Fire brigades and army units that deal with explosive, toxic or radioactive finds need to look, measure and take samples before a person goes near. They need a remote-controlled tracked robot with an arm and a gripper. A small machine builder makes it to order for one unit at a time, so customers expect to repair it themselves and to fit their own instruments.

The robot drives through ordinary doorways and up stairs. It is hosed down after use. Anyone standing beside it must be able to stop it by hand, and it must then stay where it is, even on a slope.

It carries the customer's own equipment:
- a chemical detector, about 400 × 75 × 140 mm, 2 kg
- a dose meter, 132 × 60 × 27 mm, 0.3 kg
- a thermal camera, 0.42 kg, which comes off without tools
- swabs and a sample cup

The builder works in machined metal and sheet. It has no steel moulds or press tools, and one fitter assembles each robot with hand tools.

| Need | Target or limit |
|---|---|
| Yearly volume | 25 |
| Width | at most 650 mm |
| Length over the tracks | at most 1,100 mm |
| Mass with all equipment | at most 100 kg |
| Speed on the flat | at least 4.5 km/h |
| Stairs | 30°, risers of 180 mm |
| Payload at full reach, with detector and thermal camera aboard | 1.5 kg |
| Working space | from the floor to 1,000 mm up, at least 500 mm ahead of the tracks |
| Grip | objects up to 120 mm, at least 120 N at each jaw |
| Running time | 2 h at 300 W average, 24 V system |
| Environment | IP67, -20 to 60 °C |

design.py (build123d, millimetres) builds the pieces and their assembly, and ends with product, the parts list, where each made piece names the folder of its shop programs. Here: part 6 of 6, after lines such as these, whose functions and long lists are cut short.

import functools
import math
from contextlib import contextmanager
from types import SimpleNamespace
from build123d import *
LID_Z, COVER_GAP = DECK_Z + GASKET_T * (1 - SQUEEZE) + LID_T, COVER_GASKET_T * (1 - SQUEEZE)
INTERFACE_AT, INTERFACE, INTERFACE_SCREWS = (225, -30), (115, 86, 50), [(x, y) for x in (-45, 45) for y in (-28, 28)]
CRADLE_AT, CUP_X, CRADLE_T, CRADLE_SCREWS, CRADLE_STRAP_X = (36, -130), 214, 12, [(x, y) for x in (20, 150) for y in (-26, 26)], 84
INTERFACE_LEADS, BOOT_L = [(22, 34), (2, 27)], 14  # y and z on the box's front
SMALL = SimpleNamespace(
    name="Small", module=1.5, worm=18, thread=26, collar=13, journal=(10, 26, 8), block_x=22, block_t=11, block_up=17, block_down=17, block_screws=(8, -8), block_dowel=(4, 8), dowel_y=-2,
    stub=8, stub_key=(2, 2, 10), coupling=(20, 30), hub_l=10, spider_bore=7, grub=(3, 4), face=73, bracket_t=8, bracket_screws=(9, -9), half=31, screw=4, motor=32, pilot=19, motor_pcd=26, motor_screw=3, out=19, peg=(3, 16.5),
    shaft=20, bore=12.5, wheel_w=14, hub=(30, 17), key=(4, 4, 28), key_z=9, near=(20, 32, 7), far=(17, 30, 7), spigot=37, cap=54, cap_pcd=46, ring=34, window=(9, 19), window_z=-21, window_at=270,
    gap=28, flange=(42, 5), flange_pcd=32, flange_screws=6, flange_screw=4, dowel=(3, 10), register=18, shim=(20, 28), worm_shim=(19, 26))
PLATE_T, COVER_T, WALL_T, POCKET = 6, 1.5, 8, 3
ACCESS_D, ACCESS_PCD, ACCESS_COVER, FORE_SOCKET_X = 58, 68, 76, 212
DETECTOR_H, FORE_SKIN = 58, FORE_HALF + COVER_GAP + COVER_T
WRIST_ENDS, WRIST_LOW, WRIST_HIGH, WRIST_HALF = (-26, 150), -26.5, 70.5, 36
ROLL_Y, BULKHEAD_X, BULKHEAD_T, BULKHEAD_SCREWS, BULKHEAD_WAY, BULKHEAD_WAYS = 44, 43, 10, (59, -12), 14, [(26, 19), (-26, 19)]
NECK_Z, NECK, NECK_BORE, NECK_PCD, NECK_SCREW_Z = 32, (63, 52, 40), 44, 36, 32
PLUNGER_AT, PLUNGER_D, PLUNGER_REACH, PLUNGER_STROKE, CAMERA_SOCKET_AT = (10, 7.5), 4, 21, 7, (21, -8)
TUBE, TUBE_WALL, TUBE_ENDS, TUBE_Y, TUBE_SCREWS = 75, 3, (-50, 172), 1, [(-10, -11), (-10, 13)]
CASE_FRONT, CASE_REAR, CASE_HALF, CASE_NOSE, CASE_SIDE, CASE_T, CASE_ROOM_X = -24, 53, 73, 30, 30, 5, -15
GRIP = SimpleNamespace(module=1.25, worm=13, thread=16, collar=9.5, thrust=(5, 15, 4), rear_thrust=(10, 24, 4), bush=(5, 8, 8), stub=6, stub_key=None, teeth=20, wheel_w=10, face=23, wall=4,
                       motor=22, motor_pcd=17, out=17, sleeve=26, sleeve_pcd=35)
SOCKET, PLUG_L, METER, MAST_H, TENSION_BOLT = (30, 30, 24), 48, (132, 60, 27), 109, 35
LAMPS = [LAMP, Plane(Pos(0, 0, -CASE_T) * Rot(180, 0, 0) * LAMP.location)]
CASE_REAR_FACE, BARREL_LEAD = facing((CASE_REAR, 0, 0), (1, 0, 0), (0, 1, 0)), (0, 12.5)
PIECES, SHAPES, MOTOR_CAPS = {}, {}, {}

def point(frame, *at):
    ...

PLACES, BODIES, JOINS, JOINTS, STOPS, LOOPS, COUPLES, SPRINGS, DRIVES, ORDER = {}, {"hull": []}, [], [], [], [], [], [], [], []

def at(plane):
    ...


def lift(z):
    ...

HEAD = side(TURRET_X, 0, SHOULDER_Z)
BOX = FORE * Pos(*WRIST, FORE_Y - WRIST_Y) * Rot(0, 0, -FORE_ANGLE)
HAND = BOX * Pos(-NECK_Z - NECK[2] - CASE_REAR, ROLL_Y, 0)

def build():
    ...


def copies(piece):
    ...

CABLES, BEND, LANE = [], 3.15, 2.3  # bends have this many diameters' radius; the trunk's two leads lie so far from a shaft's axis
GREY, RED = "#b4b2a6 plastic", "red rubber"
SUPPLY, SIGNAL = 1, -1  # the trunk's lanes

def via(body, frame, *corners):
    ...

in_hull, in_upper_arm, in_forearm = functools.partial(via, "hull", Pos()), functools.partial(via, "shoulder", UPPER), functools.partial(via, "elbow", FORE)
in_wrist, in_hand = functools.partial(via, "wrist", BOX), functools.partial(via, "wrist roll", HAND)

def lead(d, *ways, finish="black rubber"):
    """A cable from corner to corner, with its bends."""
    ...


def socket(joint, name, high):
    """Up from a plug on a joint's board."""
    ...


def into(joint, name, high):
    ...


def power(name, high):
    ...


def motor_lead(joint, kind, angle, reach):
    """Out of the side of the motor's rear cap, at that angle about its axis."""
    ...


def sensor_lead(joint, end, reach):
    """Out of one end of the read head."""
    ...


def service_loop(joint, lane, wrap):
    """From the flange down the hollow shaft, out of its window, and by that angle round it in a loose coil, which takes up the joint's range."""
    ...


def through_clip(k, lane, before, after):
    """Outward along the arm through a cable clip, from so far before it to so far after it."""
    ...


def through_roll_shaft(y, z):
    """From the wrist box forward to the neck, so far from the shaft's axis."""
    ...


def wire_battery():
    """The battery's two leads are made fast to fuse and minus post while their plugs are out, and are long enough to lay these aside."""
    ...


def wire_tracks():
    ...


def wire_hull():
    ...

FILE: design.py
def wire_arm():
    """Clips hold the trunk, so no plug is pulled. Between clip and shaft it has a coil at the elbow, and a slack bight at shoulder and wrist."""
    up_the_turret = lambda lane: (service_loop("turret", lane, 360)[::-1] + via("turret", HEAD, (-lane * LANE, 0, 0)) + service_loop("shoulder", lane, -90)
                                  + in_upper_arm(*[(x, y, -28 + lane * LANE) for x, y in ((40, 0), (80, 0), (98, 34), (128, 34))]) + through_clip(0, lane, 22, 18))
    lead(4, power("arm", 16), in_hull((71, 20, 203), (-54, -55, 167), (-122, -85, 147)), up_the_turret(SUPPLY), in_upper_arm((183, 24, -15)), into("shoulder", "in", 13))
    lead(4, power("arm link", 23), in_hull((72, 9, 183), (-53, -67, 157), (-156, -80, 133)), up_the_turret(SIGNAL), in_upper_arm((198, 14, -24)), into("shoulder", "link in", 13))
    lead(4, socket("shoulder", "out", 13), into("elbow", "in", 13))
    lead(4, socket("shoulder", "link out", 13), into("elbow", "link in", 13))
    round_the_elbow = lambda lane: through_clip(1, lane, 18, 14) + in_upper_arm((512, -6, -30.5 + lane * LANE)) + service_loop("elbow", lane, 270)[::-1] + in_forearm((-lane * LANE, 0, 8 + lane * LANE))
    lead(4, socket("elbow", "out", 14), in_upper_arm((417, 24, -15)), round_the_elbow(SUPPLY), in_forearm((60, 20, 10)), into("wrist", "in", 14))
    lead(4, socket("elbow", "link out", 14), in_upper_arm((402, 14, -24)), round_the_elbow(SIGNAL), in_forearm((60, -8, 3)), into("wrist", "link in", 12))
    round_the_wrist = lambda lane: (through_clip(2, lane, 18, 24) + in_forearm(*[(x, y, -23.5 + lane * LANE) for x, y in ((269, 38), (305, 38), (335, 6), (362, 8))]) + service_loop("wrist", lane, 0)[::-1]
                                    + in_wrist((0, -lane * LANE, -23.5 + lane * LANE), (30, 19, -26 + lane * LANE), (BULKHEAD_X + BULKHEAD_T + 5, 19, -26 + lane * LANE)))
    lead(4, socket("wrist", "out", 14), in_forearm((225, 1, -15)), round_the_wrist(SUPPLY), in_wrist((89, 28, -16), (93, 77, 15)), into("wrist roll", "in", 10))
    lead(4, socket("wrist", "link out", 13), in_forearm((209, -10, -25)), round_the_wrist(SIGNAL), in_wrist((99, 8, -18), (99, 28, -3)), into("wrist roll", "link in", 11))
    lead(4, socket("wrist roll", "out", 25), in_wrist((87, 66, -5)), into("gripper", "in", 20))
    lead(4, socket("wrist roll", "link out", 10), in_wrist((98, 46, 0)), into("gripper", "link in", 10))

    lead(4, motor_lead("shoulder", "motor", 90, 14), into("shoulder", "motor", 14))
    lead(2.5, motor_lead("shoulder", "Hall", 90, 10), into("shoulder", "Hall", 10))
    lead(2, motor_lead("shoulder", "brake", 90, 8), into("shoulder", "brake", 12))
    lead(2, sensor_lead("shoulder", 1, 10), in_upper_arm((42, 3, 28), (190, 12, 24)), into("shoulder", "angle", 10))
    lead(4, motor_lead("elbow", "motor", 90, 17), into("elbow", "motor", 7))
    lead(2.5, motor_lead("elbow", "Hall", 90, 10), into("elbow", "Hall", 10))
    lead(2, motor_lead("elbow", "brake", 90, 8), into("elbow", "brake", 12))
    lead(2, sensor_lead("elbow", -1, 20), in_upper_arm((420, 10, 28)), into("elbow", "angle", 10))
    lead(3, motor_lead("wrist", "motor", 90, 22), into("wrist", "motor", 25))
    lead(2.5, motor_lead("wrist", "Hall", 90, 15), into("wrist", "Hall", 30))
    lead(2, motor_lead("wrist", "brake", 90, 10), into("wrist", "brake", 33))
    lead(2, sensor_lead("wrist", 1, 10), in_forearm((260, 22, 20)), into("wrist", "angle", 25))
    lead(3, in_forearm((FORE_SOCKET_X, FORE_SKIN - 10, 0), (FORE_SOCKET_X, 22, 0)), into("wrist", "payload", 35))


def wire_hand():
    lead(3, motor_lead("wrist roll", "motor", 90, 12), in_wrist((120, 58, 2)), into("wrist roll", "motor", 10))
    lead(2.5, motor_lead("wrist roll", "Hall", 120, 8), in_wrist((102, 24, -11)), into("wrist roll", "Hall", 8))
    lead(2, motor_lead("wrist roll", "brake", 90, 8), in_wrist((126, 54, -11)), into("wrist roll", "brake", 4))
    lead(2, sensor_lead("wrist roll", -1, 10), in_wrist((20, 19, 26), (60, 19, 26), (80, 22, 10)), into("wrist roll", "angle", 12))
    lead(3, via("wrist", BOX * Pos(WRIST_ENDS[1] - 10, CAMERA_SOCKET_AT[1], -CAMERA_SOCKET_AT[0]), (0, 0, 0), (-5, 0, 0)), in_wrist((105, 21, -16), (92, 42, -12)), into("wrist roll", "payload", 11))

    cap, hole = GRIP.face + MOTOR_CAPS["Gripper motor"][1], lambda y, side: [(x, y, side * GRIP.sleeve_pcd / 2) for x in (CASE_REAR + NECK[2] - 16, CASE_REAR - 15)]
    lead(2.5, socket("gripper", "motor", 20), in_wrist((85, 42, 2), (62, ROLL_Y - 4, 0)), through_roll_shaft(-4, 0)[:1], in_hand((cap, -4, 0)))
    lead(2, socket("gripper", "Hall", 4), in_wrist((70, 57, 10), (56, ROLL_Y + 4, 0)), through_roll_shaft(4, 0)[:1], in_hand((cap, 4, 0)))
    lead(2.5, socket("gripper", "payload", 22), in_wrist((75, 38, -4), (62, ROLL_Y - 1.1, -5)), through_roll_shaft(-1.1, -5),
         in_hand(*hole(-1.1, -1), (-5, 0, -BARREL_LEAD[1]), (CASE_FRONT - 9, 0, -BARREL_LEAD[1])))
    lead(2, socket("gripper", "angle", 22), in_wrist((80, 50, -4), (62, ROLL_Y + 1.3, -5)), through_roll_shaft(1.3, -5), in_hand(*hole(1.3, -1)), sensor_lead("gripper", -1, 8)[::-1])
    lead(2, socket("gripper", "link out", 12), in_wrist((100, 46, 8), (62, ROLL_Y, 5)), through_roll_shaft(0, 5), in_hand(*hole(0, 1), (15, 5, 18), (12, 30, 12)),
         via("wrist roll", HAND * at(LAMPS[0]), (1.1, 0, -15), (1.1, 0, 0)))
    lead(2, via("wrist roll", HAND * at(LAMPS[0]), (-1.1, 0, 0), (-1.1, 0, -13)), in_hand((10, 28, -7), (10, -28, -7)), via("wrist roll", HAND * at(LAMPS[1]), (0, 0, -9), (0, 0, 0)))

def wire_payloads():
    deck, wrist, forearm = (frame * lift(PLUG_L) for frame in PLACES["Payload plug"])
    box, tube = Pos(INTERFACE_AT[0] - INTERFACE[0] / 2 - BOOT_L, INTERFACE_AT[1], LID_Z), PLACES["Camera tube"][0] * Pos(0, TUBE_Y, TUBE / 2)
    boot = lambda k, out: via("hull", box, *[(-x, *INTERFACE_LEADS[k]) for x in (out, 0)])
    lead(6, via("hull", deck, (0, 0, 0), (0, 0, 22)), in_hull((142, 60, 234), (78, -6, 232), (95, -40, 236)), boot(1, 14), finish=GREY)
    lead(4, boot(0, 24)[::-1], in_hull((92, -14, 242), (92, -70, 244), (160, -80, 268), (215, -92, 260), (215, -118, 253), (CRADLE_AT[0] + 4 + METER[0], -118, 253)), finish=GREY)
    lead(5, via("elbow", forearm, (0, 0, 0), (0, 0, 22)), in_forearm((127, 57, 62), (150, -75, 62), (150, -75, SMALL.half + PLATE_T)), finish=GREY)
    lead(5, via("wrist", wrist, (0, 0, 0), (0, 0, 17)), in_wrist((185, -85, 30)), via("camera", tube, (192, 0, 0), (70, 0, 0)))


def cables():
    for wire in (wire_battery, wire_tracks, wire_hull, wire_arm, wire_hand, wire_payloads):
        wire()
    return CABLES


if __name__ == "__main__":
    build()
    assembly = Compound(children=[
        *copies("Hull"),  # Hull
        *copies("Track"),  # Track
        *copies("Belly plate"),  # Belly plate
        *copies("Lid"),  # Lid
        *copies("Nose bezel"),  # Nose bezel
        *copies("Front cover"),  # Front cover
        *copies("Rear cover"),  # Rear cover
        *copies("Shoulder cover"),  # Shoulder cover
        *copies("Forearm top cover"),  # Forearm top cover
        *copies("Forearm bottom cover"),  # Forearm bottom cover
        *copies("Wrist cover"),  # Wrist cover
        *copies("Turret cover"),  # Turret cover
        *copies("Elbow cover"),  # Elbow cover
        *copies("Grease cover"),  # Grease cover
        *copies("Board tray"),  # Board tray
        *copies("Hub guard"),  # Hub guard
        *copies("Swab bracket"),  # Swab bracket
        *copies("Road wheel"),  # Road wheel
        *copies("Sprocket"),  # Sprocket
        *copies("Wheel hub"),  # Wheel hub
        *copies("Hub disc"),  # Hub disc
        *copies("Axle housing"),  # Axle housing
        *copies("Pivot housing"),  # Pivot housing
        *copies("Swing plate"),  # Swing plate
        *copies("Rod block"),  # Rod block
        *copies("Idler carrier"),  # Idler carrier
        *copies("Spring bar"),  # Spring bar
        *copies("Turret base"),  # Turret base
        *copies("Seal cap"),  # Seal cap
        *copies("Turret foot"),  # Turret foot
        *copies("Turret head"),  # Turret head
        *copies("Left upper arm plate"),  # Left upper arm plate
        *copies("Right upper arm plate"),  # Right upper arm plate
        *copies("Foot wall"),  # Foot wall
        *copies("Head wall"),  # Head wall
        *copies("Step wall"),  # Step wall
        *copies("Left forearm plate"),  # Left forearm plate
        *copies("Right forearm plate"),  # Right forearm plate
        *copies("Forearm end"),  # Forearm end
        *copies("Large seal flange"),  # Large seal flange
        *copies("Small seal flange"),  # Small seal flange
        *copies("Large joint cap"),  # Large joint cap
        *copies("Small joint cap"),  # Small joint cap
        *copies("Left wrist plate"),  # Left wrist plate
        *copies("Right wrist plate"),  # Right wrist plate
        *copies("Wrist front wall"),  # Wrist front wall
        *copies("Wrist rear wall"),  # Wrist rear wall
        *copies("Camera mount"),  # Camera mount
        *copies("Camera shoe"),  # Camera shoe
        *copies("Gripper neck"),  # Gripper neck
        *copies("Gripper case"),  # Gripper case
        *copies("Gripper cover"),  # Gripper cover
        *copies("Guide link"),  # Guide link
        *copies("Jaw carrier"),  # Jaw carrier
        *copies("Jaw"),  # Jaw
        *copies("Camera barrel"),  # Camera barrel
        *copies("Lens ring"),  # Lens ring
        *copies("Sample cup"),  # Sample cup
        *copies("Battery post"),  # Battery post
        *copies("Large worm block"),  # Large worm block
        *copies("Small worm block"),  # Small worm block
        *copies("Large motor bracket"),  # Large motor bracket
        *copies("Small motor bracket"),  # Small motor bracket
        *copies("Large spacer"),  # Large spacer
        *copies("Small spacer"),  # Small spacer
        *copies("Long spacer"),  # Long spacer
        *copies("Swing spacer"),  # Swing spacer
        *copies("Torque block"),  # Torque block
        *copies("Outer swing cheek"),  # Outer swing cheek
        *copies("Inner swing cheek"),  # Inner swing cheek
        *copies("Lower turret cheek"),  # Lower turret cheek
        *copies("Upper turret cheek"),  # Upper turret cheek
        *copies("Wrist bulkhead"),  # Wrist bulkhead
        *copies("Motor sleeve"),  # Motor sleeve
        *copies("Camera tube"),  # Camera tube
        *copies("Swing hub"),  # Swing hub
        *copies("Turret column"),  # Turret column
        *copies("Large joint shaft"),  # Large joint shaft
        *copies("Small joint shaft"),  # Small joint shaft
        *copies("Roll shaft"),  # Roll shaft
        *copies("Finger pin"),  # Finger pin
        *copies("Idler pin"),  # Idler pin
        *copies("Stub axle"),  # Stub axle
        *copies("Drive axle"),  # Drive axle
        *copies("Star hub"),  # Star hub
        *copies("Cross shaft"),  # Cross shaft
        *copies("Tension rod"),  # Tension rod
        *copies("Drive link"),  # Drive link
        *copies("Finger shaft"),  # Finger shaft
        *copies("Track spring"),  # Track spring
        *copies("Swing sleeve"),  # Swing sleeve
        *copies("Clutch plate"),  # Clutch plate
        *copies("Roll gear"),  # Roll gear
        *copies("Roll pinion"),  # Roll pinion
        *copies("Drive hub"),  # Drive hub
        *copies("Guide hub"),  # Guide hub
        *copies("Lid gasket"),  # Lid gasket
        *copies("Front gasket"),  # Front gasket
        *copies("Rear gasket"),  # Rear gasket
        *copies("Shoulder gasket"),  # Shoulder gasket
        *copies("Forearm gasket"),  # Forearm gasket
        *copies("Wrist gasket"),  # Wrist gasket
        *copies("Turret gasket"),  # Turret gasket
        *copies("Elbow gasket"),  # Elbow gasket
        *copies("Nose pane"),  # Nose pane
        *copies("Cradle"),  # Cradle
        *copies("Swab holder"),  # Swab holder
        *copies("Large worm hood"),  # Large worm hood
        *copies("Small worm hood"),  # Small worm hood
        *copies("Joint board"),  # Joint board
        *copies("Power board"),  # Power board
        *copies("Tail pane"),  # Tail pane
        *copies("Cup ring"),  # Cup ring
        *copies("Accessory jaw"),  # Accessory jaw
        *copies("Tension bolt"),  # Tension bolt
        *copies("Lock nut"),  # Lock nut
        *copies("Dome nut, thread lock"),  # Dome nut, thread lock
        *copies("Washer M10"),  # Washer M10
        *copies("Washer M3"),  # Washer M3
        *copies("Wheel washer"),  # Wheel washer
        *copies("Swing pin"),  # Swing pin
        *copies("Finger wheel pin"),  # Finger wheel pin
        *copies("Large worm"),  # Large worm
        *copies("Small worm"),  # Small worm
        *copies("Gripper worm"),  # Gripper worm
        *copies("Swing wheel"),  # Swing wheel
        *copies("Shoulder wheel"),  # Shoulder wheel
        *copies("Elbow wheel"),  # Elbow wheel
        *copies("Wrist wheel"),  # Wrist wheel
        *copies("Finger wheel"),  # Finger wheel
        *copies("Clutch spring"),  # Clutch spring
        *copies("Clutch nut"),  # Clutch nut
        *copies("Torque bush"),  # Torque bush
        *copies("Rod clip"),  # Rod clip
        *copies("Finger clip"),  # Finger clip
        *copies("Stand-off"),  # Stand-off
        *copies("Insert M4"),  # Insert M4
        *copies("Insert M3"),  # Insert M3
        *copies("Magnet"),  # Magnet
        *copies("Rod bush"),  # Rod bush
        *copies("Link bush"),  # Link bush
        *copies("Worm bush"),  # Worm bush
        *copies("Thrust washer"),  # Thrust washer
        *copies("Thrust bearing"),  # Thrust bearing
        *copies("Rear thrust washer"),  # Rear thrust washer
        *copies("Rear thrust bearing"),  # Rear thrust bearing
        *copies("Finger O-ring"),  # Finger O-ring
        *copies("Large flange dowel"),  # Large flange dowel
        *copies("Large block dowel"),  # Large block dowel
        *copies("Large window bush"),  # Large window bush
        *copies("Large encoder ring"),  # Large encoder ring
        *copies("Small flange dowel"),  # Small flange dowel
        *copies("Small block dowel"),  # Small block dowel
        *copies("Small window bush"),  # Small window bush
        *copies("Small encoder ring"),  # Small encoder ring
        *copies("Swab grommet"),  # Swab grommet
        *copies("Circlip 30"),  # Circlip 30
        *copies("Circlip 25"),  # Circlip 25
        *copies("Circlip 20"),  # Circlip 20
        *copies("Key 8x7x40"),  # Key 8x7x40
        *copies("Key 4x4x28"),  # Key 4x4x28
        *copies("Key 2x2x10"),  # Key 2x2x10
        *copies("Key 6x6x25"),  # Key 6x6x25
        *copies("Key 8x7x80"),  # Key 8x7x80
        *copies("Key 8x7x28"),  # Key 8x7x28
        *copies("Key 5x5x16"),  # Key 5x5x16
        *copies("Seal 35x42x4"),  # Seal 35x42x4
        *copies("Seal 25x32x4"),  # Seal 25x32x4
        *copies("Seal 30x37x4"),  # Seal 30x37x4
        *copies("Seal 25x42x7"),  # Seal 25x42x7
        *copies("Seal 30x47x7"),  # Seal 30x47x7
        *copies("O-ring 85"),  # O-ring 85
        *copies("O-ring 71"),  # O-ring 71
        *copies("O-ring 51"),  # O-ring 51
        *copies("O-ring 27"),  # O-ring 27
        *copies("Bearing 3203 inner ring"),  # Bearing 3203 inner ring
        *copies("Bearing 3203 outer ring"),  # Bearing 3203 outer ring
        *copies("Bearing 6809 inner ring"),  # Bearing 6809 inner ring
        *copies("Bearing 6809 outer ring"),  # Bearing 6809 outer ring
        *copies("Bearing 6905 inner ring"),  # Bearing 6905 inner ring
        *copies("Bearing 6905 outer ring"),  # Bearing 6905 outer ring
        *copies("Bearing 6906 inner ring"),  # Bearing 6906 inner ring
        *copies("Bearing 6906 outer ring"),  # Bearing 6906 outer ring
        *copies("Bearing 6806 inner ring"),  # Bearing 6806 inner ring
        *copies("Bearing 6806 outer ring"),  # Bearing 6806 outer ring
        *copies("Bearing 7202 inner ring"),  # Bearing 7202 inner ring
        *copies("Bearing 7202 outer ring"),  # Bearing 7202 outer ring
        *copies("Bearing 6804 inner ring"),  # Bearing 6804 inner ring
        *copies("Bearing 6804 outer ring"),  # Bearing 6804 outer ring
        *copies("Bearing 6903 inner ring"),  # Bearing 6903 inner ring
        *copies("Bearing 6903 outer ring"),  # Bearing 6903 outer ring
        *copies("Bearing 7000 inner ring"),  # Bearing 7000 inner ring
        *copies("Bearing 7000 outer ring"),  # Bearing 7000 outer ring
        *copies("Bearing 6805 inner ring"),  # Bearing 6805 inner ring
        *copies("Bearing 6805 outer ring"),  # Bearing 6805 outer ring
        *copies("Large coupling"),  # Large coupling
        *copies("Small coupling"),  # Small coupling
        *copies("Swing encoder ring"),  # Swing encoder ring
        *copies("Roll encoder ring"),  # Roll encoder ring
        *copies("Finger encoder ring"),  # Finger encoder ring
        *copies("Read head"),  # Read head
        *copies("Shoulder motor"),  # Shoulder motor
        *copies("Shoulder motor shaft"),  # Shoulder motor shaft
        *copies("Elbow motor"),  # Elbow motor
        *copies("Elbow motor shaft"),  # Elbow motor shaft
        *copies("Wrist motor"),  # Wrist motor
        *copies("Wrist motor shaft"),  # Wrist motor shaft
        *copies("Roll motor"),  # Roll motor
        *copies("Roll motor shaft"),  # Roll motor shaft
        *copies("Gripper motor"),  # Gripper motor
        *copies("Gripper motor shaft"),  # Gripper motor shaft
        *copies("Track motor"),  # Track motor
        *copies("Track motor output"),  # Track motor output
        *copies("Battery"),  # Battery
        *copies("Battery pad"),  # Battery pad
        *copies("Computer"),  # Computer
        *copies("Track drive"),  # Track drive
        *copies("Contactor"),  # Contactor
        *copies("Main fuse"),  # Main fuse
        *copies("Interface box"),  # Interface box
        *copies("Dose meter"),  # Dose meter
        *copies("Detector"),  # Detector
        *copies("Stop button"),  # Stop button
        *copies("Start button"),  # Start button
        *copies("Panel nut M22"),  # Panel nut M22
        *copies("Panel nut M16"),  # Panel nut M16
        *copies("Payload socket"),  # Payload socket
        *copies("Payload plug"),  # Payload plug
        *copies("Charging socket"),  # Charging socket
        *copies("Antenna mast"),  # Antenna mast
        *copies("Antenna"),  # Antenna
        *copies("Vent"),  # Vent
        *copies("Driving camera"),  # Driving camera
        *copies("Driving lamp"),  # Driving lamp
        *copies("Gripper camera"),  # Gripper camera
        *copies("Camera glass"),  # Camera glass
        *copies("Finger lamp"),  # Finger lamp
        *copies("Thermal camera"),  # Thermal camera
        *copies("Ring pin body"),  # Ring pin body
        *copies("Ring pin"),  # Ring pin
        *copies("Swab"),  # Swab
        *copies("Detector strap"),  # Detector strap
        *copies("Meter strap"),  # Meter strap
        *copies("Button screw M3x8, thread lock and sealant"),  # Button screw M3x8, thread lock and sealant
        *copies("Button screw M3x5, thread lock and sealant"),  # Button screw M3x5, thread lock and sealant
        *copies("Button screw M6x12, thread lock"),  # Button screw M6x12, thread lock
        *copies("Cable bush 16x10"),  # Cable bush 16x10
        *copies("Shim ring 30x42x1"),  # Shim ring 30x42x1
        *copies("Countersunk screw M3x20, thread lock"),  # Countersunk screw M3x20, thread lock
        *copies("Shim ring 25x35x0.5"),  # Shim ring 25x35x0.5
        *copies("Countersunk screw M4x16, thread lock and sealant"),  # Countersunk screw M4x16, thread lock and sealant
        *copies("Set screw M4x6, thread lock"),  # Set screw M4x6, thread lock
        *copies("Countersunk screw M5x12, thread lock and sealant"),  # Countersunk screw M5x12, thread lock and sealant
        *copies("Countersunk screw M5x16, thread lock"),  # Countersunk screw M5x16, thread lock
        *copies("Countersunk screw M3x8, thread lock"),  # Countersunk screw M3x8, thread lock
        *copies("Button screw M4x10, thread lock and sealant"),  # Button screw M4x10, thread lock and sealant
        *copies("Button screw M5x12, thread lock and sealant"),  # Button screw M5x12, thread lock and sealant
        *copies("Button screw M6x16, thread lock and sealant"),  # Button screw M6x16, thread lock and sealant
        *copies("Cap screw M5x16, thread lock"),  # Cap screw M5x16, thread lock
        *copies("Countersunk screw M5x25, thread lock"),  # Countersunk screw M5x25, thread lock
        *copies("Cap screw M5x35, thread lock and sealant"),  # Cap screw M5x35, thread lock and sealant
        *copies("Countersunk screw M6x16, thread lock"),  # Countersunk screw M6x16, thread lock
        *copies("Countersunk screw M5x20, thread lock"),  # Countersunk screw M5x20, thread lock
        *copies("Button screw M5x8, thread lock"),  # Button screw M5x8, thread lock
        *copies("Button screw M3x6, thread lock"),  # Button screw M3x6, thread lock
        *copies("Cap screw M4x16, thread lock"),  # Cap screw M4x16, thread lock
        *copies("Button screw M4x10, sealant"),  # Button screw M4x10, sealant
        *copies("Countersunk screw M3x12, thread lock"),  # Countersunk screw M3x12, thread lock
        *copies("Countersunk screw M3x8, thread lock and sealant"),  # Countersunk screw M3x8, thread lock and sealant
        *copies("Cable bush 12.5x10"),  # Cable bush 12.5x10
        *copies("Shim ring 20x28x1"),  # Shim ring 20x28x1
        *copies("Shim ring 19x26x0.5"),  # Shim ring 19x26x0.5
        *copies("Set screw M3x4, thread lock"),  # Set screw M3x4, thread lock
        *copies("Countersunk screw M4x12, thread lock and sealant"),  # Countersunk screw M4x12, thread lock and sealant
        *copies("Cap screw M5x12, thread lock"),  # Cap screw M5x12, thread lock
        *copies("Shim ring 25x35x1"),  # Shim ring 25x35x1
        *copies("Cable bush 14x10"),  # Cable bush 14x10
        *copies("Cap screw M3x12, thread lock"),  # Cap screw M3x12, thread lock
        *copies("Set screw M3x3, thread lock"),  # Set screw M3x3, thread lock
        *copies("Button screw M3x12, thread lock"),  # Button screw M3x12, thread lock
        *copies("Button screw M2.5x6, thread lock"),  # Button screw M2.5x6, thread lock
        *copies("Cap screw M4x10, thread lock"),  # Cap screw M4x10, thread lock
        *copies("Countersunk screw M4x20, thread lock"),  # Countersunk screw M4x20, thread lock
        *copies("Cap screw M3x10, thread lock"),  # Cap screw M3x10, thread lock
        *copies("Shim ring 5x10x0.5"),  # Shim ring 5x10x0.5
        *copies("Countersunk screw M2x8, thread lock"),  # Countersunk screw M2x8, thread lock
        *copies("Cap screw M3x20, thread lock"),  # Cap screw M3x20, thread lock
        *copies("Button screw M3x10, thread lock"),  # Button screw M3x10, thread lock
        *copies("Cap screw M3x8, thread lock"),  # Cap screw M3x8, thread lock
        *copies("Button screw M2.5x8, thread lock"),  # Button screw M2.5x8, thread lock
        *copies("Cap screw M5x20, thread lock"),  # Cap screw M5x20, thread lock
        *copies("Countersunk screw M5x16, thread lock and sealant"),  # Countersunk screw M5x16, thread lock and sealant
        *copies("Button screw M3x8, thread lock"),  # Button screw M3x8, thread lock
        *copies("Turret dowel"),  # Turret dowel
        *copies("Countersunk screw M6x25, thread lock"),  # Countersunk screw M6x25, thread lock
        *copies("Key 4x4x12"),  # Key 4x4x12
        *copies("Minus post"),  # Minus post
        *copies("Brake resistor"),  # Brake resistor
        *copies("Countersunk screw M10x60, thread lock"),  # Countersunk screw M10x60, thread lock
        *copies("Nut M10, thread lock"),  # Nut M10, thread lock
        *copies("Draw bolt"),  # Draw bolt
        *copies("Battery plug"),  # Battery plug
        *copies("Cable clip"),  # Cable clip
        *copies("Gripper cable bush"),  # Gripper cable bush
        *copies("Cable bush 9x12"),  # Cable bush 9x12
        *copies("Cable bush 8x8"),  # Cable bush 8x8
        *copies("Button screw M3x5, thread lock"),  # Button screw M3x5, thread lock
    ])
    product = {
        "name": "Tracked reconnaissance and bomb disposal robot",
        "yearly": 25,
        "pieces": PIECES,
        "bodies": BODIES,
        "joins": JOINS,
        "joints": JOINTS,
        "stops": STOPS,
        "loops": LOOPS,
        "couples": COUPLES,
        "springs": SPRINGS,
        "drives": DRIVES,
        "rolls": {"along": [-1, 0, 0], "wheels": [["left track", "Sprocket-1"], ["right track", "Sprocket-2"]]},
        # The payload at full reach, beside detector and thermal camera, is an estimate.
        "tools": [{"on": "Jaw-1", "at": point(HAND, -150, 0, 0), "payload_kg": 1.5}],
        # Rails
        #   Battery, 25.6 V, 100 A, 150 A peak: by a touch-proof plug on each pole and leads of 16 mm2 to the minus post and, through the 100 A main fuse, to two contactors in series.
        #     The charging socket feeds it through a 10 A fuse.
        #   Drive rail, 25.6 V: behind both contactors; 2 x 40 A peak to the track drives, a 15 A fuse to the arm, a 15 A fuse to swing arms and turret.
        #     A switched 10 ohm, 7 W resistor fills its capacitors, only on the computer's order and with both stop contacts closed.
        #     A chopper holds it under 31.1 V with the 1.5 ohm brake resistor (640 W, 20 A fuse), and empties it when either stop contact opens, so that all brakes fall.
        #   Logic rail, 25.6 V, 5 A: behind the start button. Each contact of the stop button feeds one contactor's coil and one channel of the track drives' safe torque off; mirror contacts report it.
        #   12 V, 2 A, from a converter each: the computer (15 W); lamps and driving cameras (9 W); through a 1 A fuse the arm's cameras and lamps (6.5 W); the lid's payload socket alone.
        #     Each joint board makes its own 5 V for its sensors.
        # Loads
        #   Track motors: a track drive each (20 A, 40 A peak), by a lead of 3 x 4 mm2 and one for brake and encoder. One lead from the power board brings both drives CAN and the two stop lines.
        #   Swing and turret motors: the two joint boards (10 A, 12 A peak) on the tray. Shoulder and elbow motors: the two in the upper arm. Wrist motor: the one in the forearm.
        #   Roll and gripper motors: the two in the wrist box; the gripper's leads pass through the roll shaft.
        #   Each motor's leads end in the sockets "motor", "Hall" and "brake" of its board, and each of the seven read heads' in "angle".
        #   The trunk runs from board to board, and is plugged at each: a supply pair of 2 x 1.3 mm2 in PTFE, and a link lead with 12 V, CAN and two video lines. Its plugs pass the shafts one after the other.
        #   Forearm's payload socket, thermal camera, gripper camera: the "payload" sockets of wrist, roll and gripper board. Gripper lamps: the last "link out", whose plug holds the CAN terminator.
        #   The video lines go on from the power board to the computer, as do driving cameras and antenna. Driving lamps: the power board's switch.
        #   Lid's payload socket: power board, and from there interface box and dose meter.
        #   On the power board each kind of four-pole lead has a plug series of its own: start button VH, stop button XA with a latch, contactors XH, payload socket Mini-SPOX.
        "cables": cables(),
        "order": ORDER,
        "show": [
            {"move": {"roll": 260, "swing": 5, "gripper": -20}, "seconds": 1.3},
            {"move": {"turret": 12, "shoulder": 85, "elbow": -5, "wrist": -25, "wrist roll": 90, "swing": 0}, "seconds": 1.8},
            {"move": {"gripper": 30}, "seconds": 0.7},
            {"move": {"turret": -35, "shoulder": 35, "elbow": -20, "wrist": -15, "wrist roll": 0}, "seconds": 1.4},
            {"move": {"roll": 0, "turret": 0, "shoulder": 0, "elbow": 0, "wrist": 0}, "seconds": 1.3}],
        # The mass is an estimate, with detector, dose meter and thermal camera.
        "spec": {"grams": 75000, "size": [None, 580, None], "volts": 24, "watts": 300, "ip": 67, "run_hours": 2, "use": "vehicle, outdoor, wet", "celsius": [-20, 60]},
    }
